Hand-over after the visit to the pool dealer chain

They want a cordless four-wheeled pool cleaning robot to sell to private owners. Their customers are tired of floating cables and of hoses on the skimmer. They expect to take 20,000 a year.

What it must do:
- Clean the floor and walls of pools up to 200 square metres and 2 m deep, in chlorinated or salted water. Protection is IP68.
- Pump 12 cubic metres of water an hour, and hold back sand down to 0.2 mm.
- Run 3 hours on a charge and travel at least 9 m/min. The rating is 10.8 V and 80 W at most.
- Hold at least 2 litres of debris, up to half a kilogram wet. Owners empty it without tools and won't turn the machine over.
- Cross floor drain covers and the pool's edge without hanging up.
- Come out of the water in one hand. Allow 120 N on the grip, and let the water run out as it rises.
- Stop pumping by itself if it is in air.

What it must fit:
- The dealer's carton, 480 x 430 x 280 mm inside. Mass is 10.5 kg at most, because many owners are elderly.
- The charging tray they already stock. Two spring pins, 38 mm apart, come up under the belly. Its charger gives 2.5 A up to 12.6 V.

Money: 150 euros ex works, with battery. They were firm on this. Motors and anything that must stay watertight round a moving part are what drive the price of the machines they sell now.

Our side: we are a plastics and rubber moulding shop. Our tool room builds moulds with up to four side slides. Final assembly is by hand, with screwdrivers and simple presses, so nothing should need careful alignment on the line.

## Design

**What the pool asks for**

In air the robot weighs about 98 N with wet debris (9.5 kg + 0.5 kg). Under water I want it only about 5 N heavy, so that it sinks but can climb. At 2 m the water presses with 0.02 MPa on anything sealed. The 12 m³/h are 3.3 litres a second.

**1. Three motors, and no more**

The cost aim decides this. A motor for each wheel and one for the brush would make six with the pump, and six shafts to seal. I use one gearmotor a side and one pump motor.

- A 24-tooth pinion stands between the two wheels of a side and drives the 88-tooth rings of both. At module 1.75 that puts the axles 196 mm apart.
- The robot steers by skidding.
- The brush axis lies inside the circle of the front wheel. An 80-tooth internal ring in that wheel drives a 20-tooth pinion on each brush half.

**2. Is one gearmotor a side enough?**

- Torque: 1.2 N m x 88/24 = 4.4 N m at the wheels of a side. Climbing takes 2.5 N x 0.085 m = 0.2 N m. The brush takes an estimated 0.3 N m x 4 = 1.2 N m.
- Speed: 70 rpm x 24/88 = 19 rpm, or 10.2 m/min on 170 mm tyres.
- Teeth: 1.2 N m at 21 mm radius is 57 N. All on one wheel, over 3.6 mm of shared face, it gives about 27 MPa in acetal. At the motor's peak it would double, so the controller holds each gearmotor to its rated 1.4 A. The 4.4 N m that this leaves are three times what climbing and brush take.

**3. One dry box ahead of the basket**

Separate housings for motors, pack and board would need seals and glands for each. One ABS box, 240 x 95 mm in plan, holds them all. Only three shafts leave it: each drive shaft through one twin-lip seal, the pump's through two. A 2.6 mm silicone cord in a 2 mm groove is squeezed by 23%.

The basket stands behind the box, over the intake, and lifts out under a hinged lid. A basket that drops from the belly would save the lid, but the owner would have to turn the machine over. The basket holds about 2.7 litres: a side section of 12,100 mm² x 239 mm, less the inlet.

**4. A pump that also presses**

An axial impeller under the top outlet draws water through belly slot, basket and mesh, and its jet pushes the robot onto the surface. A side outlet would give no such push. With a lead of 45 mm at 2,520 rpm the blades advance 1.9 m/s; the flow needs 1.3 m/s between hub and tip. The 59 mm outlet gives 1.2 m/s, and 3.3 kg/s x 1.2 m/s = 4 N.

The motor hangs in the box's lid. An aluminium plug above it carries its heat to the water.

**5. Brush and tyres share the floor**

Stretched onto their seats, the fins reach 0.8 mm lower than the tyres, so they wipe while the tyres carry. The brush turns four times as fast as the wheels and throws dirt back toward the intake. It is 278 mm long: at 10.2 m/min one pass of 200 m² takes about 70 minutes.

**6. Joints that forgive hand assembly**

- Each drive pinion floats between two flats on its shaft and a short land in a bush, so box and hull needn't line up exactly.
- Wheels run plain, in water, acetal on stainless axles. Ball bearings there would need seals of their own.
- Tall sloped guides lead the basket onto the intake.

**7. A grip that bypasses the dry box**

The fingers lift a lip, 6 mm thick, under the front panel. Two hollow posts of the lower hull carry the panel, with a 4.2 mm screw in each. The lip pulls 20 mm behind the posts and the cover's nose bears on the rim about 63 mm ahead of them, so 120 N on the grip puts 120 x 83/63 / 2 = 79 N on each screw. Two hinged drain flaps in the tail are held shut by suction and open as the robot rises. Three belly rollers and four tail rollers carry it over covers and edges.

- Lip: lifted fast while full, the robot may pull 175 N. At 3.8 mm the lip would see up to 31 MPa; at 6 mm I estimate 31 x 3.8/6 = 20 MPa, and half of ASA's yield stress is 22 MPa. The stiffer lip may draw more of the load to itself, so a pull of 175 N is to be tested. The panel may show sink marks.
- Tail rollers: each runs on a 4 mm stainless pin, pressed into an ear of a drain flap and carried by the hull on both sides of the roller. An uneven edge may put 120 N on only two of them: 60 N x 6.7 mm x 12.7/19.4 = 263 N mm, or 42 MPa, which is little for the pin, whose steel yields at about 200 MPa. ABS pivots on the flaps, held at one end, would see 64 MPa, more than ABS stands.

**8. Supply, leads and charging**

- Eighteen 18650 cells, 3S6P, give 10.8 V x 15.3 Ah = 165 Wh. At work I expect 43 W; nine tenths of the pack then lasts over 3.4 hours.
- All motors at rated torque draw 7.4 A, or 80 W.
- The controller ends a run at 9.6 V, because below about 9.5 V the robot would fall under 9 m/min.
- Button and water sensor plug into two sealed M8 sockets in the box's lid. All other wires stay inside the box.
- The sensor looks out through a clear cone in the nose and stops the pump in air.
- Two gold-plated brass contacts, 38 mm apart, meet the tray's pins. Transistors keep them dead in the water.

**How each piece is made**

At 20,000 a year nearly everything is moulded. Walls have draft, and no mould has more than four slides.

- ABS, moulded: both hulls, bottom cover, box and lid, oval insert with grille, duct, brush discs, drain flaps, hinge and pivot keepers, switch holder. The seam between the hulls lies at axle height. The box's two shaft bores are finished on the mill.
- ASA, moulded, for sunlight: front cover and panel, lid frame and panel, button, hub caps.
- Acetal, moulded: wheels, pinions, hinge arms, rollers, the brush's thrust ring. HDPE: bushes.
- PP, moulded: basket, its lid and handle. Glass-filled PP: impeller. Glass-filled polyamide: motor plates. Polycarbonate: eye.
- Pressed EPDM: tyres, brush sleeves, belly strips, inlet flap. Pressed silicone: gasket.
- Cold headed: axles in stainless 316, contacts in brass.
- Turned: drive shafts (then milled and ground) and heat sink. Sawn and finished at the ends: brush rod, and brush cores of PVC pipe.
- Die cut: polyester meshes and the pack's foam pads. Moulded foam: float. Coiled wire: button spring. Placed and soldered: controller board.
- Bought: motors, pack, 688 bearings, seals, O-rings, M8 connectors, switch, sensor, pins, screws.

**Order of assembly**

1. Press the four tail pins into the drain flaps and slide the tail rollers on. Fit strips, rollers, drain flaps and axles to the lower hull.
2. Fill the box: inserts, contacts, shafts with bearings and seals, gearmotors, pack. Fit heat sink, pump motor and board to its lid; close it and test for leaks. Add impeller and duct.
3. Set the box in the hull, screw it from below, and fit bottom cover and bushes.
4. Screw on the upper hull. Build the top with its lid and lay it beside the hull.
5. Plug its two leads into the box; drop in float and basket. Set the top on, and drive the two grip screws through the posts.
6. Fit brush halves, pinions and rod, then drive pinions, wheels and caps.

For service, wheels and brush come off from outside. The brush hides the two grip screws, so it comes off before the top. With top and float out, the box's lid lifts to the loops of its wires, and a gearmotor, its set screws loosened, slides inward out of its shaft.

**Check against the brief**

| Target | Verdict |
|---|---|
| 480 x 430 x 280 mm | met: 430 x 381 x 250 mm with tyres and brush stretched on |
| 10.5 kg | expected at 9.5 kg; to be weighed |
| 200 m² | there is time for two passes of the floor in 3 hours; how well they cover it is to be tested |
| Walls | to be tested: at a friction of 0.6, 5 N need 8.3 N of pressing; the jet gives 4 N, suction must give the other 4.3 N, and more with debris in the basket. It is to be worked out before release; if it falls short, the float must grow or the outlet narrow |
| 2 m, IP68, chlorine and salt | to be tested |
| 12 m³/h | to be tested; about a tenth may bypass the basket through the hull's seams |
| 0.2 mm sand | met for water that passes the mesh, 180 microns; open for the tenth that may bypass it: the hull's seams must be tightened, or shown to hold such sand back |
| 3 hours | 3.4 hours on the expected load; to be tested |
| 10.8 V, 80 W | met as a rating, 7.4 A; short peaks of the pump, 9.2 A, bring all three motors together to 12 A |
| 9 m/min | met at 10.8 V, with 10.2; not shown at 9.6 V, where the controller ends the run: 10.2 x 9.6/10.8 = 9.07 leaves under 1% for slip and the motor's scatter. The speed there is to be measured under load, and the cut-off raised if it is short; a test must also show that the pack gives 43 W x 3 h = 129 Wh by then |
| 2 litres, 0.5 kg, no tools | volume met, 2.7 litres; lid and basket open by hand; the load is to be tested |
| Drain covers, pool edge | to be tested; the tail rollers' pins bear an edge that loads only two of them, at 42 MPa |
| 120 N grip, draining | missed when lifted fast while full; else to be tested |
| Stop in air | provided; to be tested |
| Tray and charger | spacing and charge met: contacts 38 mm apart, charge ended by the controller; whether the tray's pins meet the contacts lengthwise, and reach their faces 15 mm above the floor, is to be checked on the dealer's tray |
| 20,000 a year, four slides | slides met: the basket, with windows in all four walls, needs four; the processes suit the number, but the hours of moulds and line are still to be worked out |
| Assembly by hand | provided for by floating pinions and keyed bushes; to be tried on the line |
| 150 euros | not costed; three motors, one sealed box and moulded gears serve it, but a full costing with suppliers' prices must come before release |

A weak spot that needs a change:
- Lifted fast while full, the robot may pull 150 to 175 N for some seconds, above the 120 N. The drain windows must be enlarged, together with the flaps that shut them, until a fast lift stays within 120 N. Their size is to be worked out from the water that the hull still holds and the speed of the lift, and tested.

**The drains aren't ready for a fast lift**

The model below still has the small drain windows, and they hold up the release.

design.py (build123d, millimetres) builds the pieces and their assembly, and ends with product, the parts list, where each made piece names the folder of its shop programs. Its other words: bodies: what moves as one, the first standing still; joins: how the copies of a body hold; joints: a tree, each at 0 in the pose drawn; stops: copies that meet at the end of a range; couples: gears, screws, belts and cables; followers: pushed along until they touch; rolls: how it runs on the floor; springs: their two ends; cables: drawn only; order: each copy with the way it comes from, and how far; show: about six seconds of the product at work; along: threaded on before the wire is fixed; limbs: a latch, tab or flap that bends as part of its piece; yearly: how many are made in a year; spec: the ratings, loads, sizes and flows of such a product; drives: what moves each axis; tools: tool points with their payload. Part 1 of 4:

FILE: design.py
"""Cordless four-wheeled pool cleaning robot. x is across, the brush end looks toward -y, and the floor is z = 0."""

import functools
import math

from build123d import *


# Mouldings
WALL, THICK_WALL, RIB = 2.5, 3.5, 1.6
CORNER_R, ROOT_R = 1.5, 1  # inside corners between walls, and at the roots of ribs and bosses
DRAFT, DEEP_DRAFT, PIN_DRAFT = 1, 0.55, 0.6
SHUT_OFF = 4  # the lean of faces on which the halves of a mould shut
SMALL, MEDIUM, LARGE = (2.3, 3.2, 7), (2.8, 3.8, 8), (3.4, 4.5, 9)  # pilot, clearance hole and boss for tapping screws 2.9, 3.5 and 4.2
TYRE_STRETCH, SLEEVE_STRETCH = 0.985, 0.94  # their bores are moulded so much under the size of their seats
MODULE, PRESSURE_ANGLE, BACKLASH = 1.75, 20, 0.3
WHEEL_TEETH, DRIVE_TEETH = 88, 24
RING_TEETH, BRUSH_TEETH = 80, 20

# Axes
TYRE_R = AXLE_Z = 85
AXLE_Y = MODULE * (WHEEL_TEETH + DRIVE_TEETH) / 2
BRUSH_OFFSET, BRUSH_DIP = MODULE * (RING_TEETH - BRUSH_TEETH) / 2, 36
BRUSH_Y = -AXLE_Y - BRUSH_OFFSET * math.cos(math.radians(BRUSH_DIP))
BRUSH_Z = AXLE_Z - BRUSH_OFFSET * math.sin(math.radians(BRUSH_DIP))
PUMP_Y = 4.5
HINGE_Y, HINGE_Z, LID_SWING = -27, 230.5, 115
FLAP_X, FLAP_Y, FLAP_Z, FLAP_SWING = 67, 167.4, 70, 40
ROLLER_XS, ROLLER_Y, ROLLER_Z = (-84, 0, 84), 121, 21

# Wheels, measured from the middle plane
TYRE_IN, TYRE_OUT, TREAD_R, TYRE_RIBS, TYRE_LIP_R = 182.2, 215, 82.2, 64, 71
RIM_R, RIM_OUT, FACE_RING_R, FACE_RING_OUT = 77, 206.5, 67.5, 209.8
GEAR_IN, GEAR_OUT, FLANGE_R = 176.8, 181.4, 79.5
RING_IN, RING_R, WEB_IN, WHEEL_RIBS, RIM_KNURLS = 170, 74.4, 178, 12, 24
HUB_R, HUB_OUT, HUB_PLAY, HUB_FLOAT = 9.3, 203, 0.25, 0.2  # the acetal hub runs on the axle, with water between them
CAP_SEAT, CAP_CROWN, CAP_FIELD_R = 200.5, 212.2, 25
CAP_GATE_Z = CAP_SEAT + 3
AXLE_IN, AXLE_SEAT, AXLE_OUT, AXLE_D, AXLE_FLANGE_D = 145.4, 176, HUB_OUT + HUB_FLOAT, 12, 18

# Brush
# Tyre and sleeve are drawn as moulded. Stretched on, the tyre's radius grows by 1.1 and the sleeve's by 2, so the fins reach 0.8 under the tyres: they wipe the floor, and the tyres carry.
BRUSH_R, SLEEVE_R, FINS = 54, 41.5, 24
CORE_R, CORE_WALL, CORE_SEAT_D, CORE_SEAT_L, CORE_CHAMFER = 37.5, 3.6, 68.4, 13, 0.8  # PVC pipe 75 x 3.6, its ends bored for the discs
SLEEVE_IN, SLEEVE_OUT, SLITS, SLIT, SLIT_R = 5.5, 139, (18.5, 49.5, 80.5, 111), 1.6, 43
DISC_T, DISC_BOSS, HEX_AF, HEX_DEPTH = 3, 0.8, 13, 14
ROD_D, ROD_END, TAP_DEPTH = 8, 171.4, 11
BUSH_IN, BUSH_SEAT, BUSH_OUT, BUSH_D, BUSH_KEY, JOURNAL_D = 143.2, 165, 167.6, 21.4, 2.8, 16.2

# Skin: outlines in plan are (half width, half length, fullness); top and belt are arcs seen from the side
BELT, CREASE, PANEL, FIELD, MOUTH = (166.5, 158.7, 7.1), (141.3, 151, 4.7), (134.7, 145, 4.65), (120, 128, 2.65), (146.5, 148.5, 9)
TOP_R, TOP_Y, TOP_Z, FIELD_RISE, FIELD_RAMP = 240, 6, 5, 3, 4.5
BELT_R, BELT_Z, FLANK_R, CREASE_R = 460, 185, 170, 4
SEAM_FRONT, SEAM_LID, GAP, LEDGE = 3.4, 4.4, 0.3, 6
LAP_Y, LAP_T, LAP_GAP, LAP_FOOT = 8.5, 1.5, 0.2, BELT_Z + 2.6  # front cover and panel lap under the lid's edge, against the pump's suction
OVAL_Y, OVAL_R, OVAL_HALF, OVAL_SKIRT, OVAL_RIB_X = -13.5, 57.5, 103.5, 16, 42.5
OUTLET_R, OUTLET_FOOT, GRILLE_R, GRILLE_Z, GRILLE_FOOT = 29.5, 230, 19, 242.5, 234.5
GRIP_HALF, GRIP_REAR, GRIP_FRONT, GRIP_FLOOR, GRIP_LIP, GRIP_LIP_T = 64, -34, -90, 207, 226, 6
VENT_AT = (85.5, 6)
BUTTON_Y, BUTTON_A, BUTTON_B, BUTTON_Z, BUTTON_TILT, BUTTON_STROKE = -108, 16, 9, 221.5, 16, 2.5
SLEEVE_FOOT, HOLDER_Z, HOLDER_X, HOLDER_T, SPRING_D, SPRING_WIRE, SPRING_L = 207, 202.5, 23.5, 3, 13, 0.7, 10.5
SWITCH_TRAVEL, PLUNGER_H = 3, 6  # it makes at 1.2
EYE_Y, EYE_Z, EYE_D, EYE_TILT = -155.2, 171, 19, 15
PANEL_SCREWS = ((45, -133), (108, -116), (124, -70))
LID_SCREWS = ((0, 134), (108, 116))
OVAL_SCREW, POST_AT, POST_TOP, POST_FLOOR, POST_BORE = (74, -74, 216), (75, -92), 208.5, 3, 10  # two posts of the hull carry the grip
BRACE_ENDS = ((7, -99), (POST_AT[0], -94))  # a rib on each side braces the grip, from the button's sleeve to the post
LEG_AT, LEG_FOOT = (140, -9), 181
ARM_X, ARM_W, ARM_T, ARM_FLANGE, ARM_R, ARM_SPOKE, PIN_D, PIN_L = 127, 12, 8, 2.2, 49, -111, 4, 26
SADDLE_Z, SADDLE_HALF, SADDLE_OFFSET, SADDLE_PITCH = HINGE_Z - 2.3, 11.5, 10.8, 14  # a screw on each side of a hinge pin, at each of its ends
INNER_SADDLE, OUTER_SADDLE = ([(ARM_X + k * SADDLE_OFFSET, HINGE_Y + j * SADDLE_PITCH / 2, SADDLE_Z) for j in (-1, 1)] for k in (-1, 1))
OVAL_SCREWS = (*INNER_SADDLE, OVAL_SCREW)
PAD_Y, PAD_Z, PAD_HALF, PAD_PITCH = 21, 221, 23, 25
TAB_Y, TAB_Z, LIP_Z, HOOK_X, LATCH_SWING = 157.1, 138, 145.4, 32, 7
CATCH_Y, CATCH_Z, CATCH_DEPTH, SILL_Z = 156.5, 141.2, 1.2, 157.4

# Hull
BELLY, TAIL_R, SIDE_X, CHEEK_X = 13, 72, 149, 146
DRUM_R, DRUM_OUT, PINION_HOOD_R, PINION_HOOD_OUT = 78, 176.2, 26.5, 181.2
HOOD_R, HOOD_RISE = 62, 20
BAND, BAND_BEVEL = 3, 5
FENDER_R, FENDER_FRONT, FENDER_REAR, FENDER_CORNER, FENDER_EDGE = 81, -168.3, -52, 27, 121.5
NOTCH_X, NOTCH_Z = 153, 109
RECESS_Y, RECESS_Z, RECESS_TOP, RECESS_FOOT = 149, 109, 48, 23
PILLAR_X, PILLAR_Y, PILLAR_TOP, WELL_Z = 139, 72, 150, 168
INTAKE_HALF, INTAKE_FRONT, INTAKE_REAR, THROAT_FRONT, THROAT_Z = 91, 26, 59, 33.4, 27
RAIL_X, GUIDE_YS, GUIDE_TOP, GUIDE_CATCH = 104, (57, 86), 70, 11  # they lead the basket onto the intake
HATCH_FRONT, HATCH_REAR, HATCH_ROOF, HATCH_SEAT = -74, 8, 19.5, 16.5
HATCH_SCREWS = ((139, -56), (139, 0))
CONTACT_X, CONTACT_Y, CONTACT_FACE = 19, -56, 15
CONTACT_COLLAR, CONTACT_SEAT, CONTACT_TOP, CONTACT_AF = 18.5, 21, 42, 8
GLAND_D, GLAND_W, GLAND_LEAD, GLAND_ANGLE = 6.4, 2.1, 1.5, 18  # for an O-ring 3.8 x 1.5 on the contact's shank, by ISO 3601-2
GLAND_FOOT = CONTACT_SEAT + GLAND_LEAD
GLAND_TOP = GLAND_FOOT + GLAND_W
SIDE_STRIP_X, SIDE_STRIP_Y, SIDE_STRIP_L, SIDE_PLUGS = 132, 59, 76, (-32, -10)
REAR_STRIP_Y, REAR_STRIP_L, REAR_PLUGS = 94, 252, (-115, -69, -23, 23, 69, 115)
PLUG_D = 4
ROLLER_D, ROLLER_W, TAIL_ROLLER_D, TAIL_ROLLER_W, TAIL_ROLLER_X = 26, 12, 14, 8.6, 43
ROLLER_POCKET_HALF, NIB_L, NIB_H = 7.5, 1, 0.1  # the nibs that keep a belly roller's pin stand at the edge of its pocket
FLAP_HALF, FLAP_TOP, FLAP_FOOT, KEEPER_X, KEEPER_Y = 50.5, 62, 33, 30.5, 169.6
TAIL_PIN_IN, TAIL_PIN_OUT = KEEPER_X + 3.8, KEEPER_X + 3.8 + PIN_L  # the ends of a tail roller's pin, from the middle of its flap
DRAIN_TOP, POCKET_FOOT, POCKET_Y = 57.5, 59.6, 159.4  # the pockets of the tail rollers are closed toward the hull

# Sealed box
BOX_HALF, BOX_FRONT, BOX_REAR, BOX_CORNER = 120, -72, 23, 10
BOX_FLOOR, FLANGE_Z, FLANGE_W, FLANGE_T, LID_TOP = 31, 112, 10, 4, 141
FEET = ((95, -58), (95, -2))
FLANGE_SCREWS = ((35, BOX_FRONT - 6), (100, BOX_FRONT - 6), (BOX_HALF + 6, -52), (BOX_HALF + 6, -18), (108, BOX_REAR + 6), (52, BOX_REAR + 6))
GASKET_D, GROOVE_W, GROOVE_DEPTH = 2.6, 3.2, 2
MOTOR_D, MOTOR_IN, MOTOR_FACE, MOTOR_SHAFT_D, MOTOR_SHAFT_END = 36, 20, 98, 6, 113
MOTOR_PILOT, MOTOR_PCD, MOTOR_TAP, PLATE_T = 22, 28, 7, 3  # the face of a 36 mm planetary gearhead, with four holes M3
MOTOR_HOLES = [(a * MOTOR_PCD / math.sqrt(8), b * MOTOR_PCD / math.sqrt(8)) for a in (-1, 1) for b in (-1, 1)]
CRADLE_XS = (58, MOTOR_FACE + PLATE_T / 2)
SHAFT_D, SHAFT_IN, SOCKET_D, SET_SCREW_XS, SHAFT_END, SHAFT_FLAT, SHAFT_RAMP = 8, 101, 12, (104.5, 110), 144.5, 3, 30
JOURNAL_FIT, SEAL_BORE = 0.008, 15.92  # for a bearing 688: m5 on the shaft, and tight in the box
SHAFT_BEARING_X, SEAL_X, SEAL_BOSS_OUT = 118.5, 124.5, 132
PINION_IN, PINION_LAND, PINION_OUT, PINION_W, SPACER_L = 133, 161, 180.4, 8, 35
PINION_SEAT = SHAFT_END + SPACER_L - 0.2
PACK_HALF, PACK_FRONT, PACK_REAR, PACK_Z, PACK_H = 85, -67, -25, 44, 70
FOAM_L, FOAM_W, FOAM_T, FOAM_CORNER, FOAM_GAP, PACK_RIB_X, PACK_PAD_Z = 26, 12, 3, 1.5, 2.1, 81.5, 58  # pads that take up the scatter of the pack's size
PUMP_D, PUMP_Z, PUMP_H, PUMP_PILOT, PUMP_EAR_X, DOME_TOP, PUMP_SHAFT_TOP = 48, 128, 42, 13, 31, 177, 208
SEAL_D, SEAL_W, PUMP_SEAL_W = 16, 7, 5
HEAT_PAD_T, SINK_D, SINK_GROOVE_D, SINK_GROOVE_W = 1, 40, 37.7, 2.15  # for an O-ring 37 x 1.5
SINK_Z = PUMP_Z + PUMP_H + HEAT_PAD_T
DOME_ROOF, PUMP_SEAL_Z = SINK_Z + 2, SINK_Z + 3
SINK_GROOVE_Z, SINK_TOP = DOME_ROOF + 1, PUMP_SEAL_Z + 2 * PUMP_SEAL_W + 0.5
IMPELLER_Z, IMPELLER_R, BLADES, BLADE_LEAD, BLADE_SWEEP, BLADE_T = 195, 28.8, 3, 45, 84, 2
DUCT_Z, DUCT_POST_X, VANE_Z = 190, 42, 214
BOARD_Y, BOARD_Z, BOARD_L, BOARD_W, BOARD_T, BOARD_HOLES = -46, 128, 156, 42, 1.6, ((73, -16), (73, 16))
SOCKETS = {"eye": (-59, "XH"), "left motor": (-41, "XH"), "charge": (-24, "VH"), "battery": (-5, "VH"), "pump": (18, "VH"), "right motor": (41, "XH"), "switch": (59, "XH")}
SOCKET_DEPTHS = {"XH": 9.2, "VH": 13.4}  # JST side-entry sockets along the board's rear edge, from mouth to pins
PIN_PITCHES = {"XH": 2.5, "VH": 3.96}
BULKHEAD_AT, BULKHEAD_WASHER, BULKHEAD_IN, BULKHEAD_OUT, LEAD_PLUG_TOP = (100, -52), 0.8, 10, 14, 40  # from the inside of the lid; a washer of 1, squeezed
BULKHEAD_D, LEAD_PLUG_D, LEAD_PLUG_FOOT = 8, 10, BULKHEAD_OUT - 6  # M8 connectors by IEC 61076-2-104: the plug passes the switch's holder and nut
FLOAT_BAR, FLOAT_ARM = (89, -91, -34), (49, 118, -42, 22)  # half width, front, rear; inside, outside, front, rear
FLOAT_STEP, FLOAT_TOP = (102, -20), 226  # the arms are higher inside and behind this corner
FLOAT_PEG, FLOAT_PEG_D, FLOAT_PEG_H = (50, -56), 9, 14

# Basket, in a frame that leans back with the way it is lifted out
BASKET_Y, BASKET_LEAN, BASKET_H, BASKET_RAKE = 30.5, 6, 181, 25.5
BASKET_HALF, BASKET_DEPTH, BASKET_WALL, BASKET_CORNER = 119, 68, 2, 9
SIDE_FLARE, REAR_FLARE, FRONT_FLARE = 1.7, 9.7, 0.7
INLET_HALF, INLET_FRONT, INLET_REAR, INLET_TOP, INLET_SWING = 86, 3.2, 27.8, 27, 60
INLET_PLUGS, INLET_PLUG_Y, INLET_LEDGE, INLET_RIBS, INLET_RIB_H = (-60, 0, 60), 33.2, 6, 13, 6
BASKET_LID_HALF, BASKET_LID_L, BASKET_LID_Y, BASKET_SKIRT, HANDLE_X, HANDLE_Y, HANDLE_H = 126.5, 109, 45.4, 6, 54, 8, 30
BARB_HALF, BARB_DROP, BARB_BITE, CLIP_HALF, CLIP_FOOT = 7, 18, 2, 12, 31  # the basket lid's two clips, from the rim down
TONGUE_HALF, TONGUE_DROP, TONGUE_BITE, TONGUE_RAKE = 6, 3, 1.8, 15  # two tongues hook into the lid's front skirt, in line with the handle's posts
WINDOW_XS, LID_WINDOW_YS = ((3, 47), (61, 115)), ((-47, -1), (17, 44))
WINDOW_WS, SIDE_WINDOW_Y, SIDE_WINDOW_W = ((36, 76), (82, 122)), 37, 48
MESH_T, MESH_LAP, MESH_CORNER, MESH_HOLE = 0.3, 3, 2, 9

UP, DOWN, RIGHT, LEFT, BACK, AHEAD = (0, 0, 1), (0, 0, -1), (1, 0, 0), (-1, 0, 0), (0, 1, 0), (0, -1, 0)


# Plain shapes with draft

def slope(angle):
    return math.tan(math.radians(angle))


def polar(r, angle, centre=(0, 0)):
    return centre[0] + r * math.cos(math.radians(angle)), centre[1] + r * math.sin(math.radians(angle))


def radius(point, centre=(0, 0)):
    """How far a point lies from an upright axis."""
    return math.hypot(point.X - centre[0], point.Y - centre[1])


def pair(*solids):
    """The solids and their mirror images on the other side."""
    return [*solids, *(s.mirror(Plane.YZ) for s in solids)]


def mirrored(places):
    """Places on the right, and those that answer them on the left."""
    return [*places, *((-p[0], *p[1:]) for p in places if p[0])]


def peg(at, way, d, length, draft=DRAFT):
    """A round pin, d across where it starts, that narrows along its way; a negative draft widens it."""
    plane = Plane(at, z_dir=way)
    return Solid.make_cone(d / 2, d / 2 - length * slope(draft), length, plane) if draft else Solid.make_cylinder(d / 2, length, plane)


def pilot(at, way, screw, depth):
    """A blind hole for a tapping screw, from its mouth."""
    return peg(at, way, screw[0], depth, PIN_DRAFT)


def frame(x0, x1, y0, y1, z, r=0):
    """A rectangle at height z, with corners of radius r."""
    wire = Wire.make_polygon([(x0, y0, z), (x1, y0, z), (x1, y1, z), (x0, y1, z)])
    return Face(wire).fillet_2d(r, wire.vertices()).outer_wire() if r else wire


def block(x0, x1, y0, y1, z0, z1, r=0, draft=DRAFT):
    """A box that has the given plan at z0, and narrows toward z1; a negative draft widens it."""
    k = abs(z1 - z0) * slope(draft)
    return Solid.make_loft([frame(x0, x1, y0, y1, z0, r), frame(x0 + k, x1 - k, y0 + k, y1 - k, z1, r and max(r - k, 0.2))], ruled=True)


def between(*polygons):
    """A solid with flat faces through polygons of as many corners."""
    return Solid.make_loft([Wire.make_polygon(p) for p in polygons], ruled=True)


def along_x(points, x0, x1):
    """A prism from x0 to x1, of a polygon given in y and z."""
    return Solid.extrude(Face(Wire.make_polygon([(x0, y, z) for y, z in points])), (x1 - x0, 0, 0))


def along_y(points, y0, y1):
    """A prism from y0 to y1, of a polygon given in x and z."""
    return Solid.extrude(Face(Wire.make_polygon([(x, y0, z) for x, z in points])), (0, y1 - y0, 0))


def wedge(half, z0, z1, draft):
    """All the length of the robot, half wide at z0, narrowing toward z1."""
    far = half - abs(z1 - z0) * slope(draft)
    return along_y([(-half, z0), (half, z0), (far, z1), (-far, z1)], -220, 220)


def barrel(y, z, r, half=220):
    return peg((-half, y, z), RIGHT, 2 * r, 2 * half, 0)


def turned(*profile):
    """A solid of revolution about z, from corners (radius, z)."""
    return Solid.revolve(Face(Wire.make_polygon([(r, 0, z) for r, z in profile])), 360, Axis.Z)


def around(solid, count, start=0):
    return [solid.rotate(Axis.Z, start + k * 360 / count) for k in range(count)]


def corners(part, where=lambda p: True, longer=0, room=False):
    """The edges of a piece's sharp inside corners, chosen by where their middles lie and by their length. Those of a room, which is cut from the piece, point outward."""
    first, found = {}, []
    for face in part.faces():
        for edge in face.edges():
            if edge in first and edge.length > longer and where(middle := edge @ 0.5):
                bend = face.normal_at(middle).cross(edge % 0.5).dot(first[edge].normal_at(middle))
                if (-bend if room else bend) > 0.5:
                    found.append(edge)
            first[edge] = face
    return found


def gear(teeth, z, addendum=1.0, dedendum=1.25, play=BACKLASH / 2, start=0):
    """The face of an involute spur gear with a tooth at the angle start; play thins each tooth."""
    pitch = MODULE * teeth / 2
    base, tip, root = pitch * math.cos(math.radians(PRESSURE_ANGLE)), pitch + addendum * MODULE, pitch - dedendum * MODULE
    involute = lambda r: math.degrees(math.tan(a := math.acos(min(base / r, 1))) - a)
    half = lambda r: 90 / teeth - math.degrees(play / 2 / pitch) + involute(pitch) - involute(r)
    radii, flanks = (root, pitch, tip), []
    for k in range(teeth):
        middle = start + k * 360 / teeth
        flanks += [[polar(r, middle - half(r)) + (z,) for r in radii], [polar(r, middle + half(r)) + (z,) for r in radii[::-1]]]
    edges = []
    for flank, following in zip(flanks, flanks[1:] + flanks[:1]):
        edges += [Edge.make_three_point_arc(*flank), Edge.make_line(flank[-1], following[0])]
    return Face(Wire(edges))


def flatted(d, flat, z0, z1, draft=0, both=False):
    """A round bar along z with a flat, which lies so far from the axis, toward +x; or with one on both sides. With a draft it widens from z0 to z1."""
    def section(z, grow):
        r, x = d / 2 + grow, flat + grow
        y = math.sqrt(r * r - x * x)
        arcs = [((k * x, k * y), (0, k * r), (-k * x, k * y)) for k in (1, -1)] if both else [((x, y), (-r, 0), (x, -y))]
        arcs = [Edge.make_three_point_arc(*(p + (z,) for p in arc)) for arc in arcs]
        return Wire([edge for arc, following in zip(arcs, arcs[1:] + arcs[:1]) for edge in (arc, Edge.make_line(arc @ 1, following @ 0))])
    return Solid.make_loft([section(z0, 0), section(z1, abs(z1 - z0) * slope(draft))], ruled=True) if draft else Solid.extrude(Face(section(z0, 0)), (0, 0, z1 - z0))


def hexagon(af, z):
    return [polar(af / math.sqrt(3), 60 * k) + (z,) for k in range(6)]


# The skin, from which the covers and the upper hull are cut

STEPS = 16


def outline(size, inset=0):
    """Points and outward normals of the right half of an outline in plan, from nose to tail."""
    a, b, n = size
    out = []
    for k in range(STEPS + 1):
        c, s = polar(1, -90 + 180 * k / STEPS)
        r = (abs(c) ** n + abs(s) ** n) ** (-1 / n)
        normal = Vector(abs(c) ** (n - 1) / a, math.copysign(abs(s) ** (n - 1), s) / b).normalized()
        out.append((Vector(a * r * c, b * r * s) - normal * inset, normal))
    return out


def closed(points):
    """A smooth wire through the points of the right half and their mirror images."""
    first, last = (points[1] - points[0]).length, (points[-1] - points[-2]).length
    right = Edge.make_spline(points, [Vector(first, 0, 0), Vector(-last, 0, 0)], parameters=list(range(STEPS + 1)), scale=False)
    return Wire([right, right.mirror(Plane.YZ)])


def rail(size, inset, height):
    """An outline as a wire, at one height or at a height that depends on y."""
    return closed([p + Vector(0, 0, height(p.Y) if callable(height) else height) for p, _ in outline(size, inset)])


def plan(size, inset, draft=DRAFT):
    """An upright prism on an outline, true at the height of the covers' middle, and narrower above."""
    return Solid.make_loft([rail(size, inset + k * 75 * slope(draft), 215 + k * 75) for k in (-1, 1)], ruled=True)


def top_z(y, lift=0):
    return TOP_Z + math.sqrt((TOP_R + lift) ** 2 - (y - TOP_Y) ** 2)


def belt_z(y):
    return BELT_Z - BELT_R + math.sqrt(BELT_R ** 2 - y ** 2)


def vault(y, z, r):
    """What lies under an arc of radius r about (y, z), over the whole plan of the robot."""
    ends = [Vector(-220, y + k * 200, z + math.sqrt(r * r - 200 ** 2)) for k in (-1, 1)]
    feet = [Vector(-220, p.Y, -10) for p in ends]
    wire = Wire([Edge.make_three_point_arc(ends[0], (-220, y, z + r), ends[1]), *Wire.make_polygon([ends[1], feet[1], feet[0], ends[0]], close=False).edges()])
    return Solid.extrude(Face(wire), (440, 0, 0))


def under_top(lift=0):
    return vault(TOP_Y, TOP_Z, TOP_R + lift)


def under_belt(lift=0):
    return vault(0, BELT_Z - BELT_R, BELT_R + lift)


@functools.cache
def flanks(wall=0):
    """The grey flanks: they rise from the belt line to the crease, slightly barrelled. With a wall, the room inside them."""
    sections = []
    for z in (148, 200, 252):
        points = []
        for (low, normal), (high, _) in zip(outline(BELT), outline(CREASE)):
            z0, z1 = belt_z(low.Y), top_z(high.Y)
            lean = (low - high).dot(normal) / (z1 - z0) + (2 * z - z0 - z1) / (2 * FLANK_R)
            bulge = (z - z0) * (z1 - z) / (2 * FLANK_R) - wall * math.hypot(1, lean)
            points.append(low + (high - low) * ((z - z0) / (z1 - z0)) + normal * bulge + Vector(0, 0, z))
        sections.append(closed(points))
    return Solid.make_loft(sections)


@functools.cache
def raised_field(wall=0):
    """The raised middle of the blue panels with its ramp, over the whole length."""
    foot, brow = wall * 0.4 - 1.5, wall * 0.4 + FIELD_RAMP + 1.5
    rails = [rail(FIELD, foot, 140), rail(FIELD, foot, lambda y: top_z(y, -wall - 1)), rail(FIELD, brow, lambda y: top_z(y, FIELD_RISE - wall + 1)), rail(FIELD, brow, 270)]
    return Solid.make_loft(rails, ruled=True) & under_top(FIELD_RISE - wall)


@functools.cache
def under_panel(wall):
    """All that lies so far under the blue panels."""
    return under_top(-wall) + raised_field(wall)


@functools.cache
def grey_skin():
    """The flanks under the arched top, with the crease between them rounded."""
    skin = (flanks() & under_top()).solid()
    return skin.fillet(CREASE_R, [e for e in skin.edges() if min((e @ t).Z for t in (0, 0.5, 1)) > 170])


def behind_seam():
    return along_x([(SEAM_FRONT + 0.9, BELT_Z - 90), (SEAM_FRONT - 0.9, BELT_Z + 90), (230, BELT_Z + 90), (230, BELT_Z - 90)], -230, 230)


def before_seam():
    return along_x([(SEAM_LID - 1.2, BELT_Z - 90), (SEAM_LID + 1.2, BELT_Z + 90), (-230, BELT_Z + 90), (-230, BELT_Z - 90)], -230, 230)


def stadium(grow, z0, z1, draft=DRAFT):
    """An upright prism on the outline of the oval insert, true at z0."""
    def wire(r, z):
        x = OVAL_HALF - OVAL_R
        arcs = [Edge.make_three_point_arc((k * x, OVAL_Y - k * r, z), (k * (x + r), OVAL_Y, z), (k * x, OVAL_Y + k * r, z)) for k in (1, -1)]
        return Wire([arcs[0], Edge.make_line(arcs[0] @ 1, arcs[1] @ 0), arcs[1], Edge.make_line(arcs[1] @ 1, arcs[0] @ 0)])
    return Solid.make_loft([wire(OVAL_R + grow, z0), wire(OVAL_R + grow - abs(z1 - z0) * slope(draft), z1)], ruled=True)


def lozenge(grow, z0, z1, draft=DRAFT):
    """An upright prism on the outline of the button, true at z0."""
    k = abs(z1 - z0) * slope(draft)
    return Solid.make_loft([Wire([Edge.make_ellipse(BUTTON_A + g, BUTTON_B + g, Plane((0, BUTTON_Y, z)))]) for g, z in ((grow, z0), (grow - k, z1))], ruled=True)


# Covers

EYE_AT = Plane((0, EYE_Y, EYE_Z), x_dir=RIGHT, z_dir=(0, *polar(1, 180 - EYE_TILT)))


def cup_floor(y):
    """The height at which a blue panel's boss stands in its cup."""
    return round(top_z(y, -WALL) - 11)


def cups(places):
    """Cups under the ledge of a grey cover; those toward the nose and tail are tied to its flank by two cheeks each."""
    out = []
    for x, y in mirrored(places):
        z = cup_floor(y) - WALL
        out.append(peg((x, y, z), UP, 13, 25, -DRAFT))
        way = math.copysign(1, y)
        for k in (-1, 1) if abs(y) > 100 else ():
            out.append(block(x + k * 5.4 - RIB / 2, x + k * 5.4 + RIB / 2, *sorted((y, y + 32 * way)), z + 0.8, z + 30, draft=-DEEP_DRAFT))
    return out


def cup_bores(places):
    return [s for x, y in mirrored(places) for s in (peg((x, y, cup_floor(y)), UP, 8, 30, -DRAFT), peg((x, y, cup_floor(y) - 4), UP, SMALL[1], 5, 0))]


def grey_shell(away, inside, screws):
    """The grey shell on one side of the seam, with the rebate for its blue panel, and its cups; inside stands in the room."""
    with BuildPart() as room:
        add(flanks(WALL))
        add(under_top(-WALL), mode=Mode.INTERSECT)
        add(plan(PANEL, -2, -DRAFT) - under_top(-2 * WALL + 0.2), mode=Mode.SUBTRACT)
        add(plan(PANEL, LEDGE, 0) - under_top(-2 * WALL - 0.5))
        add([*inside, *cups(screws)], mode=Mode.SUBTRACT)
    with BuildPart() as shell:
        add(grey_skin())
        add([under_belt(), away], mode=Mode.SUBTRACT)
        add(room.part, mode=Mode.SUBTRACT)
        add(plan(PANEL, -GAP / 2, -DEEP_DRAFT) - under_top(-WALL), mode=Mode.SUBTRACT)
        add(cup_bores(screws), mode=Mode.SUBTRACT)
    return shell.part


def grey_core(screws):
    """What lies inside the middle of a grey cover's walls: there the halves of its mould meet."""
    step = plan(PANEL, -1, 0) - under_top(-1.45 * WALL)
    return (flanks(WALL / 2) & under_top(-WALL / 2)) - [step, *(peg((x, y, cup_floor(y) - 1.2), UP, 10.5, 30, 0) for x, y in mirrored(screws))]


def saddle(x0, x1):
    """A rib that hangs over the hinge pin of the lid."""
    return block(x0, x1, HINGE_Y - 6, HINGE_Y + 6, SADDLE_Z, HINGE_Z + 20, draft=-DEEP_DRAFT)


def saddle_slot(x0, x1):
    r = PIN_D / 2 + 0.15
    return peg((x0, HINGE_Y, HINGE_Z), RIGHT, 2 * r, x1 - x0, 0) + block(x0, x1, HINGE_Y - r, HINGE_Y + r, HINGE_Z, HINGE_Z - 5, draft=0)


def eye_hole():
    # It flares by more than the nose leans, so that its pin draws straight ahead
    return peg(EYE_AT.from_local_coords((0, 0, -3.2)), EYE_AT.z_dir, EYE_D, 4, -EYE_TILT - 1)


def under_grey_lap(depth):
    """All that lies so far inside the flanks and under the ledge of the lid."""
    return flanks(WALL + depth) & block(-175, 175, -10, 20, BELT_Z - 10, top_z(TOP_Y, 0.2 - 2 * WALL) - depth, draft=0)


def make_front_cover():
    # The end wall reaches in over the arm, whose spoke meets it when the lid is open.
    reach, spoke = SEAM_FRONT - 0.8 - HINGE_Y, ARM_SPOKE + LID_SWING
    stop = HINGE_Z + reach * slope(spoke) + ARM_T / 2 / math.cos(math.radians(spoke))
    edge = ARM_X + ARM_W / 2
    end_wall = [(MOUTH[0], BELT_Z + 2.3), (175, BELT_Z + 2.3), (175, 250), (edge - 7, 250), (edge - 6, stop), (edge + 2, stop)]
    inside = pair(between(*([(u, SEAM_FRONT - y + k * (z - BELT_Z) / 100, z) for u, z in end_wall] for y, k in ((3.2, -1), (1.3, 1)))),
                  saddle(edge + 0.6, edge + 3.4), *(peg(place, UP, SMALL[2], 20, -DRAFT) for place in OUTER_SADDLE))
    # Beside each hinge a leg stands in a socket of the hull; it is open toward the front.
    x, y = LEG_AT
    hollow = peg((x, y, LEG_FOOT), UP, 4.6, 60, DEEP_DRAFT) + block(x - 2, x + 2, y - 6, y, LEG_FOOT, LEG_FOOT + 60, draft=DEEP_DRAFT)
    leg = (peg((x, y, LEG_FOOT), UP, 7.4, 62, -DEEP_DRAFT) - hollow) & flanks(WALL / 2)
    lap = under_grey_lap(-1) & block(PANEL[0] - LEDGE + 0.3, 175, SEAM_FRONT - 2.5, LAP_Y, LAP_FOOT, 250, draft=0)
    lap -= [under_grey_lap(LAP_GAP + LAP_T), behind_seam() - under_grey_lap(LAP_GAP)]
    with BuildPart() as cover:
        add(grey_shell(behind_seam(), inside, PANEL_SCREWS))
        fillet(corners(cover.part, lambda p: abs(p.Y - SEAM_FRONT + 3.5) < 0.5, 40), ROOT_R)  # the root of each end wall
        add(pair(leg, lap))
        add(pair(saddle_slot(edge, edge + 4), *(pilot(place, UP, SMALL, top_z(place[1], -WALL) - SADDLE_Z) for place in OUTER_SADDLE)), mode=Mode.SUBTRACT)
        add(eye_hole(), mode=Mode.SUBTRACT)
    return cover.part


def make_hinge_keeper():
    """It closes the outer saddle of a hinge pin."""
    with BuildPart() as keeper:
        with BuildSketch():
            RectangleRounded(2 * (SADDLE_OFFSET - ARM_W / 2 - 0.6), 2 * SADDLE_HALF, 2)
            with Locations((0, -SADDLE_PITCH / 2), (0, SADDLE_PITCH / 2)):
                Circle(SMALL[1] / 2, mode=Mode.SUBTRACT)
        extrude(amount=-THICK_WALL, taper=DRAFT)
    return keeper.part


def latch_hook():
    """It reaches from the latch tab to under a nub of the hull, and has a ramp below."""
    tip = CATCH_Y - CATCH_DEPTH
    return between(*([(HOOK_X - w, y, CATCH_Z - top), (HOOK_X + w, y, CATCH_Z - top), (HOOK_X + w, y, CATCH_Z - foot), (HOOK_X - w, y, CATCH_Z - foot)]
                     for y, w, top, foot in ((tip, 5, 0.3, 0.8), (tip + 1.4, 5.02, 0.28, 3.05), (TAB_Y + 0.6, 5.05, 0.26, 3.1))))


def latch_lip():
    section = lambda half, y, z: [(-half, y, z), (half, y, z), (half - 0.1, y, z + 2.2), (0.1 - half, y, z + 2.2)]
    lip = between(section(HOOK_X + 5.6, TAB_Y + 0.9, LIP_Z), section(HOOK_X + 9, TAB_Y + 6, LIP_Z - 0.2), section(HOOK_X, TAB_Y + 15, LIP_Z - 0.8))
    return lip - block(6.1 - HOOK_X, HOOK_X - 6.1, TAB_Y - 2, TAB_Y + 3.6, 155, 140, draft=0)


def make_lid_frame():
    x = ARM_X + PAD_PITCH / 2
    ribs = [between([(158, y - 0.6, 186), (170, y - 0.6, 186), (170, y + 0.6, 186), (158, y + 0.6, 186)],
                    [(126, y - 1.3, 250), (170, y - 1.3, 250), (170, y + 1.3, 250), (126, y + 1.3, 250)]) for y in (42, 78, 106)]
    rear_rib = block(63.4, 64.6, 130.5, 165, 152, 212, draft=-DEEP_DRAFT) - block(60, 70, 141, 175, 162.4, 150, draft=-DRAFT)
    top = belt_z(TAB_Y) + 1.2
    with BuildPart() as lid:
        add(grey_shell(before_seam(), pair(peg((x, PAD_Y, PAD_Z), UP, MEDIUM[2], 28, -DEEP_DRAFT), *ribs, rear_rib), LID_SCREWS))
        fillet(corners(lid.part, lambda p: p.Z < top_z(p.Y, -4 * WALL), 25), ROOT_R)  # along the ribs
        # The feet of the two rear ribs keep the basket on its seat against the suction
        add(pair((rear_rib & block(60, 70, 125, 143, 150, 170, draft=0)).split(BASKET_TOP.offset(BASKET_WALL + 0.8), Keep.TOP)))
        # The latch hangs on two legs in the recess of the hull; lifting its lip bends the hooks free.
        add(pair(between(*([(HOOK_X - w, y0, z), (HOOK_X + w, y0, z), (HOOK_X + w, y1, z), (HOOK_X - w, y1, z)] for w, y0, y1, z in (
            (6, TAB_Y + 0.15, TAB_Y + 1.3, TAB_Z), (6.3, TAB_Y + 0.05, TAB_Y + 1.45, LIP_Z + 1), (7.1, TAB_Y - 0.05, TAB_Y + 1.3, top))))))
        add(latch_lip())
        add(pair(latch_hook()))
        add(pair(pilot((x, PAD_Y, PAD_Z), UP, MEDIUM, 19)), mode=Mode.SUBTRACT)
    return lid.part


def blue_panel(away, inside, screws, oval_gap):
    """The blue panel on one side of the seam, with its raised field, its bosses and the opening for the oval insert."""
    with BuildPart() as room:
        add(under_panel(WALL))
        add([*inside, *(peg((x, y, cup_floor(y)), UP, SMALL[2] + 0.5, 25, -DRAFT) for x, y in mirrored(screws))], mode=Mode.SUBTRACT)
    with BuildPart() as panel:
        add(plan(PANEL, GAP / 2 + 0.3, DEEP_DRAFT))
        add(under_top(), mode=Mode.INTERSECT)
        add(raised_field())
        add([away, stadium(oval_gap, 222, 260, -DEEP_DRAFT)], mode=Mode.SUBTRACT)
        add(room.part, mode=Mode.SUBTRACT)
        add([pilot((x, y, cup_floor(y)), UP, SMALL, 10) for x, y in mirrored(screws)], mode=Mode.SUBTRACT)
    return panel.part


def grip_lip(grow):
    # The rib under the panel's edge that the fingers lift the robot by
    return stadium(grow, GRIP_LIP, 245, -DRAFT) & block(2 - GRIP_HALF, GRIP_HALF - 2, GRIP_FRONT, OVAL_Y - OVAL_R + 8, GRIP_LIP - 1, 246, draft=-SHUT_OFF)


def grip_brace():
    """On the right, in front of the scoop. Its foot stays above the button's flange, and rises to clear the collar of the post."""
    (x0, y0), (x1, y1) = BRACE_ENDS
    length, foot, top = math.dist(*BRACE_ENDS), SLEEVE_FOOT + 0.5, 230
    half = lambda z: RIB / 2 - (GRIP_LIP - z) * slope(DEEP_DRAFT)
    with BuildPart() as brace:
        add(along_x([(-half(foot), foot), (half(foot), foot), (half(top), top), (-half(top), top)], 0, length))
        add(along_y([(length - 25, foot), (length - 8, POST_TOP + 3), (length, POST_TOP + 3), (length, foot)], -RIB, RIB), mode=Mode.SUBTRACT)
    return Pos(x0, y0) * Rot(0, 0, math.degrees(math.atan2(y1 - y0, x1 - x0))) * brace.solid()


def make_front_panel():
    bosses = [(x, y, z, top_z(y, (FIELD_RISE if abs(x) < OVAL_HALF else 0.5) - WALL) - z) for x, y, z in mirrored(OVAL_SCREWS)] + [(x, BUTTON_Y, HOLDER_Z, 13) for x in (-HOLDER_X, HOLDER_X)]
    edge = ARM_X - ARM_W / 2
    inside = [lozenge(GAP + 2, SLEEVE_FOOT, 230, -DRAFT), *pair(saddle(edge - 3.4, edge - 0.6)), *(peg((x, y, z), UP, SMALL[2], 25, -DRAFT) for x, y, z, _ in bosses)]
    # A rib leads from each end of the grip to the boss that a post of the hull holds down.
    inside += [grip_lip(GRIP_LIP_T), *pair(peg((*POST_AT, POST_TOP), UP, LARGE[2], 25, -DRAFT), block(OVAL_SCREW[0] - 0.3, OVAL_SCREW[0] + 1.1, POST_AT[1], OVAL_SCREW[1], OVAL_SCREW[2] + 1, 240, draft=-DEEP_DRAFT))]
    inside += pair(grip_brace())
    inside += pair(block(OVAL_HALF + 0.5, edge - 0.8, SEAM_FRONT - 2.6, SEAM_FRONT - 1.1, SADDLE_Z + 5, 250, draft=-DEEP_DRAFT))  # the lip along the seam
    lap = under_panel(WALL / 2) & block(OVAL_HALF - 0.8, edge + 4.5, SEAM_FRONT - 3.4, LAP_Y, 230, 250, draft=0)
    lap -= [under_panel(WALL + LAP_GAP + LAP_T), behind_seam() - under_panel(WALL + LAP_GAP)]
    lean = math.degrees(math.asin((TOP_Y - BUTTON_Y) / (TOP_R + FIELD_RISE)))
    with BuildPart() as dish:  # the bevel round the button
        face = Plane((0, BUTTON_Y, top_z(BUTTON_Y, FIELD_RISE)), x_dir=RIGHT, z_dir=(0, *polar(1, 90 + lean)))
        for lift, grow in ((-1.6, -0.5), (0.4, 3.5)):
            with BuildSketch(face.offset(lift)):
                Ellipse(BUTTON_A + grow, BUTTON_B + 1.2 + grow)
        loft(ruled=True)
    with BuildPart() as panel:
        add(blue_panel(behind_seam(), inside, PANEL_SCREWS, -0.05))
        # The lip, the braces and the bosses that the robot is lifted by have round roots, and so has the button's sleeve.
        fillet(corners(panel.part, lambda p: abs(p.X) < POST_AT[0] + LARGE[2] and BUTTON_Y + BUTTON_B < p.Y and p.Z > POST_TOP)
               + corners(panel.part, lambda p: abs(p.X) < BUTTON_A + 3 and p.Y < POST_AT[1] and p.Z > top_z(p.Y, -WALL)), ROOT_R)
        add(pair(lap))
        add([lozenge(GAP, SLEEVE_FOOT - 1, 235, -DEEP_DRAFT), dish.part, *pair(pilot((*POST_AT, POST_TOP), UP, LARGE, 15))], mode=Mode.SUBTRACT)
        add([*(pilot((x, y, z), UP, SMALL, depth) for x, y, z, depth in bosses), *pair(saddle_slot(edge - 4, edge))], mode=Mode.SUBTRACT)
    return panel.part


def make_lid_panel():
    x = ARM_X - PAD_PITCH / 2
    ribs = [block(u - 0.6, u + 0.6, 124, 136.5 - u * u / 1500, top_z(136, -WALL) - 3, 225, draft=-DEEP_DRAFT) for u in (32, 60, 90)]
    ribs.append(block(117, PANEL[0] - LEDGE - 1.4, 55.4, 56.6, top_z(56, -WALL) - 3, 245, draft=-DEEP_DRAFT))
    rim = (stadium(3, 230, 250, -DEEP_DRAFT) - [stadium(1.7, 230, 250, DEEP_DRAFT), under_top(FIELD_RISE - WALL - 5)]) & block(-110, 110, LAP_Y + 0.5, 60, 230, 250, draft=-DRAFT)
    with BuildPart() as panel:
        add(blue_panel(before_seam(), [rim, *pair(peg((x, PAD_Y, PAD_Z), UP, MEDIUM[2], 30, -DEEP_DRAFT), *ribs)], LID_SCREWS, 0.4))
        add(pair(pilot((x, PAD_Y, PAD_Z), UP, MEDIUM, 23)), mode=Mode.SUBTRACT)
    return panel.part


def grip_pocket(wall):
    """The scoop for the fingers, which runs on under the front panel."""
    def section(half):
        rear, floor, front = GRIP_REAR + wall, GRIP_FLOOR - wall, GRIP_FRONT - wall
        corners = [(rear + 4 - wall * 0.6, 256), (rear + 4 - wall * 0.6, 246), (rear - 2, 238 - wall * 0.3)]
        lines = [(rear - 20, floor), (front, floor), (front - 1.5, 256), corners[0]]
        at = lambda y, z: (math.copysign(abs(half) + wall - (246 - z) * slope(DEEP_DRAFT), half), y, z)
        return Wire([*Wire.make_polygon([at(*p) for p in lines + corners[1:]], close=False).edges(),
                     Edge.make_three_point_arc(at(*corners[2]), at(rear - 7.5, floor + 12 + wall * 0.3), at(*lines[0]))])
    return Solid.make_loft([section(-GRIP_HALF), section(GRIP_HALF)], ruled=True)

def make_oval_insert():
    axis = (0, PUMP_Y)
    (y0, y1), (x, y, z), rear = (HINGE_Y - SADDLE_HALF, HINGE_Y + SADDLE_HALF), OVAL_SCREW, OVAL_Y + OVAL_R
    with BuildPart() as room:
        add(stadium(-WALL + 0.3, 215, 255))
        add(under_top(FIELD_RISE - WALL), mode=Mode.INTERSECT)
        add([grip_pocket(WALL), peg((*axis, 215), UP, 2 * OUTLET_R + 4, 40, -DRAFT)], mode=Mode.SUBTRACT)
    with BuildPart() as insert:
        add(stadium(0.1, 215, 255, DEEP_DRAFT))
        add(under_top(FIELD_RISE), mode=Mode.INTERSECT)
        # Under the lid its skirt has a ledge, which stops short of the basket's way, and two ribs.
        add(stadium(3.5, 215, 255, DEEP_DRAFT) & block(-120, 120, SEAM_FRONT, rear - 0.4, 215, 255) & under_top(FIELD_RISE - OVAL_SKIRT + 2))
        add(pair(block(OVAL_RIB_X - 1.5, OVAL_RIB_X + 1.5, rear - 2, rear + 0.7, 225, top_z(rear, -2 * WALL))))
        add(under_top(FIELD_RISE - OVAL_SKIRT) - pair(block(OVAL_HALF - 12, OVAL_HALF + 2, y0, y1, SADDLE_Z, SADDLE_Z + 9, draft=0)), mode=Mode.SUBTRACT)
        # Two of its four ears close the inner saddles of the lid's hinge pins.
        add(pair(block(OVAL_HALF - 12, ARM_X - ARM_W / 2 - 0.6, y0, y1, SADDLE_Z, SADDLE_Z - THICK_WALL, 1)))
        add(room.part, mode=Mode.SUBTRACT)
        add([grip_pocket(WALL) & under_top(FIELD_RISE - WALL - 0.2), *pair(block(GRIP_HALF + 0.5, x + 5, y - 6, y + 6, z, z - THICK_WALL, 1))])
        add([grip_pocket(0), peg((*axis, 220), UP, 2 * OUTLET_R - 0.6, 35, -DEEP_DRAFT)], mode=Mode.SUBTRACT)
        fillet(corners(insert.part, lambda p: p.Z > top_z(p.Y, -WALL) or abs(p.X) < GRIP_HALF + 0.1 and p.Y < GRIP_REAR + 2, 5), WALL / 2)  # under the top, and in the grip
        # The grille: a ring and two bars, sunk in the outlet.
        add(Pos(*axis) * turned((GRILLE_R - 1.1, GRILLE_FOOT), (GRILLE_R + 1.1, GRILLE_FOOT), (GRILLE_R + 0.9, GRILLE_Z - 0.5), (GRILLE_R - 0.9, GRILLE_Z - 0.5)))
        add([Pos(*axis) * Rot(0, 0, turn) * block(-OUTLET_R - 1, OUTLET_R + 1, -1.1, 1.1, GRILLE_FOOT, GRILLE_Z) for turn in (0, 90)])
        add([peg((x, y, z - 4), UP, SMALL[1], 5, 0) for x, y, z in mirrored(OVAL_SCREWS)], mode=Mode.SUBTRACT)
        add(pair(peg((*VENT_AT, 240), UP, 2.5, 12, 0)), mode=Mode.SUBTRACT)
    return insert.part


def arm_band(x, t, start, end):
    """The outline of a band, 2 t wide, along the middle of the arm: from a radius on its spoke, round its bow to an angle."""
    with BuildSketch(Plane.YZ.offset(x)) as band:
        with BuildLine():
            Polyline(root := polar(t, ARM_SPOKE + 90, polar(start, ARM_SPOKE)), polar(t, ARM_SPOKE - 90, polar(start, ARM_SPOKE)),
                     knee := polar(t, ARM_SPOKE - 90, polar(math.sqrt((ARM_R + t) ** 2 - t * t), ARM_SPOKE)))
            ThreePointArc(knee, polar(ARM_R + t, -60), outer := polar(ARM_R + t, end + t / 5))
            Line(outer, inner := polar(ARM_R - t, end - t / 5))
            ThreePointArc(inner, polar(ARM_R - t, -60), crook := polar(t, ARM_SPOKE + 90, polar(math.sqrt((ARM_R - t) ** 2 - t * t), ARM_SPOKE)))
            Line(crook, root)
        make_face()
    return band.sketch.face().outer_wire()


def make_hinge_arm():
    """About its pin, with the lid shut."""
    y, z = PAD_Y - HINGE_Y, PAD_Z - HINGE_Z
    end = -math.degrees(math.asin((1.5 - z) / ARM_R))
    with BuildPart() as arm:
        add(Solid.make_loft([arm_band(x, ARM_T / 2 - abs(x) * slope(DRAFT), 0, end) for x in (-ARM_W / 2, 0, ARM_W / 2)], ruled=True))
        # A groove in each side leaves two flanges and a web
        add(pair(Solid.make_loft([arm_band(x, ARM_T / 2 - ARM_FLANGE + k, 7 - k, end - 4 + k) for x, k in ((1.2, 0), (ARM_W / 2, 0.1))], ruled=True)), mode=Mode.SUBTRACT)
        add(pair(peg((0, 0, 0), RIGHT, 9.2, ARM_W / 2)))
        # The pad, with a flange along its front edge
        add(pair(between(*([(x, y - w, z - k), (x, y + w, z - k), (x, y + w, z - 3.4 + k), (x, y - 7.4 - k, z - 3.4 + k), (x, y - 7.4 - k, z - 6 + k), (x, y - w, z - 6 + k)]
                           for x, w, k in ((0, 9.5, 0), (PAD_HALF, 9.2, 0.22))))))
        add([*pair(peg((0, 0, 0), RIGHT, PIN_D - 0.1, ARM_W / 2, -DEEP_DRAFT)), *arm_holes()], mode=Mode.SUBTRACT)
    return arm.part


def arm_holes():
    return pair(peg((PAD_PITCH / 2, PAD_Y - HINGE_Y, PAD_Z - HINGE_Z - 40), UP, MEDIUM[1], 41, 0))


def make_button():
    face = Plane((0, BUTTON_Y, BUTTON_Z), x_dir=RIGHT, z_dir=(0, *polar(1, 90 + BUTTON_TILT)))
    foot, stem = SLEEVE_FOOT - 2, (0, BUTTON_Y, HOLDER_Z + PLUNGER_H)
    with BuildPart() as room:
        add(lozenge(-1.6, foot - 1, 230, 1.5))
        split(bisect_by=face.offset(-2), keep=Keep.BOTTOM)
        # The stem presses the switch; the spring bears on the rib.
        add([peg(stem, UP, 6.6, 20, -DRAFT), block(-BUTTON_A, BUTTON_A, BUTTON_Y - 0.7, BUTTON_Y + 0.7, HOLDER_Z + 2 + SPRING_L, 230, draft=-DRAFT)], mode=Mode.SUBTRACT)
    with BuildPart() as button:
        add(lozenge(0.1, foot + 1, 230, 1.2))
        split(bisect_by=face, keep=Keep.BOTTOM)
        fillet(button.faces().sort_by(Axis.Z)[-1].edges(), 1.6)
        add(lozenge(2, foot, SLEEVE_FOOT))
        # Four ribs guide it closely in the sleeve
        guide = lozenge(GAP - 0.1, foot + 1, 230, 0).split(face.offset(-5), Keep.BOTTOM)
        add([guide & block(-a, a, BUTTON_Y - b, BUTTON_Y + b, foot, 230) for a, b in ((BUTTON_A + 2, 0.9), (0.9, BUTTON_B + 2))])
        add([room.part, peg(stem, UP, 3.05, 9, PIN_DRAFT)], mode=Mode.SUBTRACT)
    return button.part


def make_button_spring():
    with BuildPart() as spring:
        with BuildSketch():
            Circle(SPRING_D / 2)
            Circle(SPRING_D / 2 - SPRING_WIRE, mode=Mode.SUBTRACT)
        extrude(amount=SPRING_L)
    return spring.part


def make_switch_holder():
    with BuildPart() as holder:
        with BuildSketch():
            SlotCenterToCenter(2 * HOLDER_X, 12)
            Ellipse(BUTTON_A + 7, BUTTON_B + 4)
            Circle(6.1, mode=Mode.SUBTRACT)  # for a panel switch M12
            with Locations((-HOLDER_X, 0), (HOLDER_X, 0)):
                Circle(SMALL[1] / 2, mode=Mode.SUBTRACT)
        extrude(amount=-HOLDER_T)
    return holder.part


def make_eye():
    """A clear cone. Its square tip sends the sensor's beam back in air, and lets it out in water."""
    r = EYE_D / 2
    with BuildPart() as eye:
        with BuildSketch(Plane.XZ):
            Polygon((0, 4.6), (2.8, 1.8), (r - 1, 0.8), (r, 0.3), (r, -2.9), (r + 2, -2.9), (r + 2, -4.7), (7.2, -4.7), (7, -12), (5.1, -12), (5, -1.2), (0, -1.2), align=None)
        revolve(axis=Axis.Z)
    return eye.part


# Hull

def above_floor(wall):
    """All that lies over the brush hood, the belly and the tail, seen from the side; wall moves the line inward."""
    axis, r, z = (BRUSH_Y, BRUSH_Z), HOOD_R + wall, BELLY + wall
    low, high = polar(r, 2, axis), polar(r, 90 - HOOD_RISE, axis)
    tail = [polar(TAIL_R - wall, a, (AXLE_Y, AXLE_Z)) for a in (-90, -45, 0)]
    at = lambda points: [(-200, *p) for p in points]
    belly = [low, (low[0] + (low[1] - z) * slope(2), z), tail[0]]
    sky = [tail[2], (210, AXLE_Z), (210, 220), (-210, 220), (-210, high[1] + (high[0] + 210) * slope(HOOD_RISE)), high]
    edges = [*Wire.make_polygon(at(belly), close=False).edges(), Edge.make_three_point_arc(*at(tail)),
             *Wire.make_polygon(at(sky), close=False).edges(), Edge.make_three_point_arc(*at([high, polar(r, 40, axis), low]))]
    return Solid.extrude(Face(Wire(edges)), (400, 0, 0))


def bush_seat(y, z):
    """The bore for a bush, and the notch for its key."""
    notch = block(BUSH_D / 2 - 1, BUSH_D / 2 + 4, -BUSH_KEY / 2 - 0.2, BUSH_KEY / 2 + 0.2, BUSH_SEAT + 1, BUSH_SEAT - BUSH_KEY - 0.3)
    return peg((BUSH_SEAT + 1, y, z), LEFT, BUSH_D, BUSH_SEAT + 1 - BUSH_IN, DEEP_DRAFT) + Plane((0, y, z), x_dir=UP, z_dir=RIGHT) * notch


def hull_side_cuts():
    """On the right: the seats of axles and bushes, and the hollows of the two pillars."""
    cuts = [peg((AXLE_IN - 3, y, AXLE_Z), RIGHT, AXLE_D, 36, -DEEP_DRAFT) for y in (-AXLE_Y, AXLE_Y)]
    cuts += [bush_seat(BRUSH_Y, BRUSH_Z), bush_seat(0, AXLE_Z)]
    x, top = PILLAR_X - 4.4, PILLAR_TOP - 3
    for y, foot in ((-PILLAR_Y, HATCH_ROOF + THICK_WALL + 0.3), (PILLAR_Y, BELLY + 4.3)):
        walls = between(*([(x - 1, y - w, z), (SIDE_X + 2, y - w - 0.2, z), (SIDE_X + 2, y + w + 0.2, z), (x - 1, y + w, z)] for z, w in ((BELLY, 4.6), (PILLAR_TOP, 3.4))))
        cuts.append(walls & along_y([(x, foot), (SIDE_X + 1, foot - 0.2), (SIDE_X + 1, top + 0.2), (x + 1.2, top)], y - 6, y + 6))
    # The front one reaches on into the fork between pillar and hood, where the wall would be too thick.
    cuts.append(between(*([(u, -PILLAR_Y - 3, 60 - 4 * k), (u, -PILLAR_Y - 7 - k, 77), (u, -PILLAR_Y - 7 - k, 79.4 + k), (u, -PILLAR_Y - 3, 80.4 + k)] for u, k in ((x + 2.4, 0), (SIDE_X + 1, 0.2)))))
    return cuts


FROM_BEHIND = Plane((0, 0, 0), x_dir=LEFT, z_dir=BACK)  # its y is up


def hull_tail_cuts():
    """The drain windows, the pockets of the tail rollers, and the grooves and screw holes of the flaps' pivots."""
    def cut(x0, x1, z0, z1, y):
        return FROM_BEHIND * block(min(x0, x1), max(x0, x1), z0, z1, y, 180, draft=-DEEP_DRAFT)
    cuts, inner = [], TAIL_ROLLER_X - TAIL_ROLLER_W / 2 - 0.4
    for x in (-FLAP_X, FLAP_X):
        cuts.append(cut(x - FLAP_HALF + 3, x + FLAP_HALF - 3, FLAP_FOOT + 6, DRAIN_TOP, 146))
        for k in (-1, 1):
            cuts += [cut(x + k * inner, x + k * (FLAP_HALF + 0.5), POCKET_FOOT, FLAP_Z + TAIL_ROLLER_D / 2 + 0.8, POCKET_Y),
                     cut(x + k * (KEEPER_X - 4.3), x + k * (inner + 1), POCKET_FOOT + 0.4, FLAP_Z - 4.2, POCKET_Y + 1.5),
                     cut(x + k * (KEEPER_X + 3.4), x + k * (inner + 1), FLAP_Z - 2.15, FLAP_Z + 2.15, FLAP_Y - 2.15),
                     cut(x + k * FLAP_HALF, x + k * (TAIL_PIN_OUT + 0.4), FLAP_Z - 2.15, FLAP_Z + 2.15, FLAP_Y - 2.15),
                     pilot((x + k * KEEPER_X, KEEPER_Y + 1, FLAP_Z), AHEAD, SMALL, 12)]
    return cuts


def pin_groove(x0, x1, nib=0):
    """A length of the groove for a belly roller's pin; a nib on each side narrows it under the pin."""
    r = PIN_D / 2
    side = [(r + 0.5, -9), *([(r - nib, -2.2), (r - nib, -1.1)] if nib else []), (r, -0.4), (r - 0.03, r)]
    return along_x([(ROLLER_Y + k * w, ROLLER_Z + h) for k in (-1, 1) for w, h in side[::-k]], x0, x1)


def post_bore(grow=0):
    """On the right: the hollow of a post, by which its screw is driven from the brush bay."""
    return peg((*POST_AT, POST_TOP - POST_FLOOR + grow), DOWN, POST_BORE + 2 * grow, POST_TOP - BRUSH_Z - 10, -DEEP_DRAFT)


def basket_guides():
    """On the right: a rail whose horns lead the basket fore and aft, and two fins that lead it sideways."""
    front, rear, top = BASKET_Y - 0.3, BASKET_Y + BASKET_DEPTH + 1.8, GUIDE_TOP + 1
    lean = (top - THROAT_Z) * slope(BASKET_LEAN)
    horns = front + lean - GUIDE_CATCH + 1, rear + lean + GUIDE_CATCH + 2
    nest = along_x([(front, THROAT_Z), (rear, THROAT_Z), (rear + 3, THROAT_Z + 11), (horns[1], top), (horns[0], top), (front - 0.1, THROAT_Z + 4)], RAIL_X - 2, RAIL_X + 5)
    funnel = along_y([(0, THROAT_Z + 4), (BASKET_HALF + 0.2, THROAT_Z + 4), (BASKET_HALF + GUIDE_CATCH + 1, top), (0, top)], 0, rear)
    return [block(RAIL_X, RAIL_X + 2.6, horns[0] - 1.6, horns[1] + 1.8, BELLY, GUIDE_TOP, draft=DEEP_DRAFT) - nest,
            *(block(BASKET_HALF + 0.1, BASKET_HALF + GUIDE_CATCH + 3, y - 1.3, y + 1.3, BELLY, GUIDE_TOP, draft=DEEP_DRAFT) - funnel for y in GUIDE_YS)]


def hull_outline():
    """The outline of side walls and hood: it follows the inside of the upper hull closely, so that the pump draws little water past the intake."""
    nose, foot = FENDER_FRONT + WALL + 0.2, AXLE_Y + TAIL_R - WALL - 0.6
    with BuildSketch(Plane.YZ) as side:
        with Locations((-AXLE_Y, AXLE_Z), (AXLE_Y, AXLE_Z)):
            Circle(DRUM_R)
        Polygon((-200, AXLE_Z), (nose - 2, AXLE_Z), (nose - 2 + (200 - AXLE_Z) * slope(SHUT_OFF), 200), (-200, 200), align=None, mode=Mode.SUBTRACT)
        Polygon((AXLE_Y, AXLE_Z), (200, AXLE_Z), (200, 200), (AXLE_Y, 200), align=None, mode=Mode.SUBTRACT)
        with Locations((-AXLE_Y, AXLE_Z)):
            Circle(DRUM_R - 3.2)
        Polygon((-AXLE_Y, BELLY), (AXLE_Y, BELLY), (foot, AXLE_Z), (144, 152), (143.5, 200), (-145, 200), (-146.2, AXLE_Z), align=None)
    return side.sketch
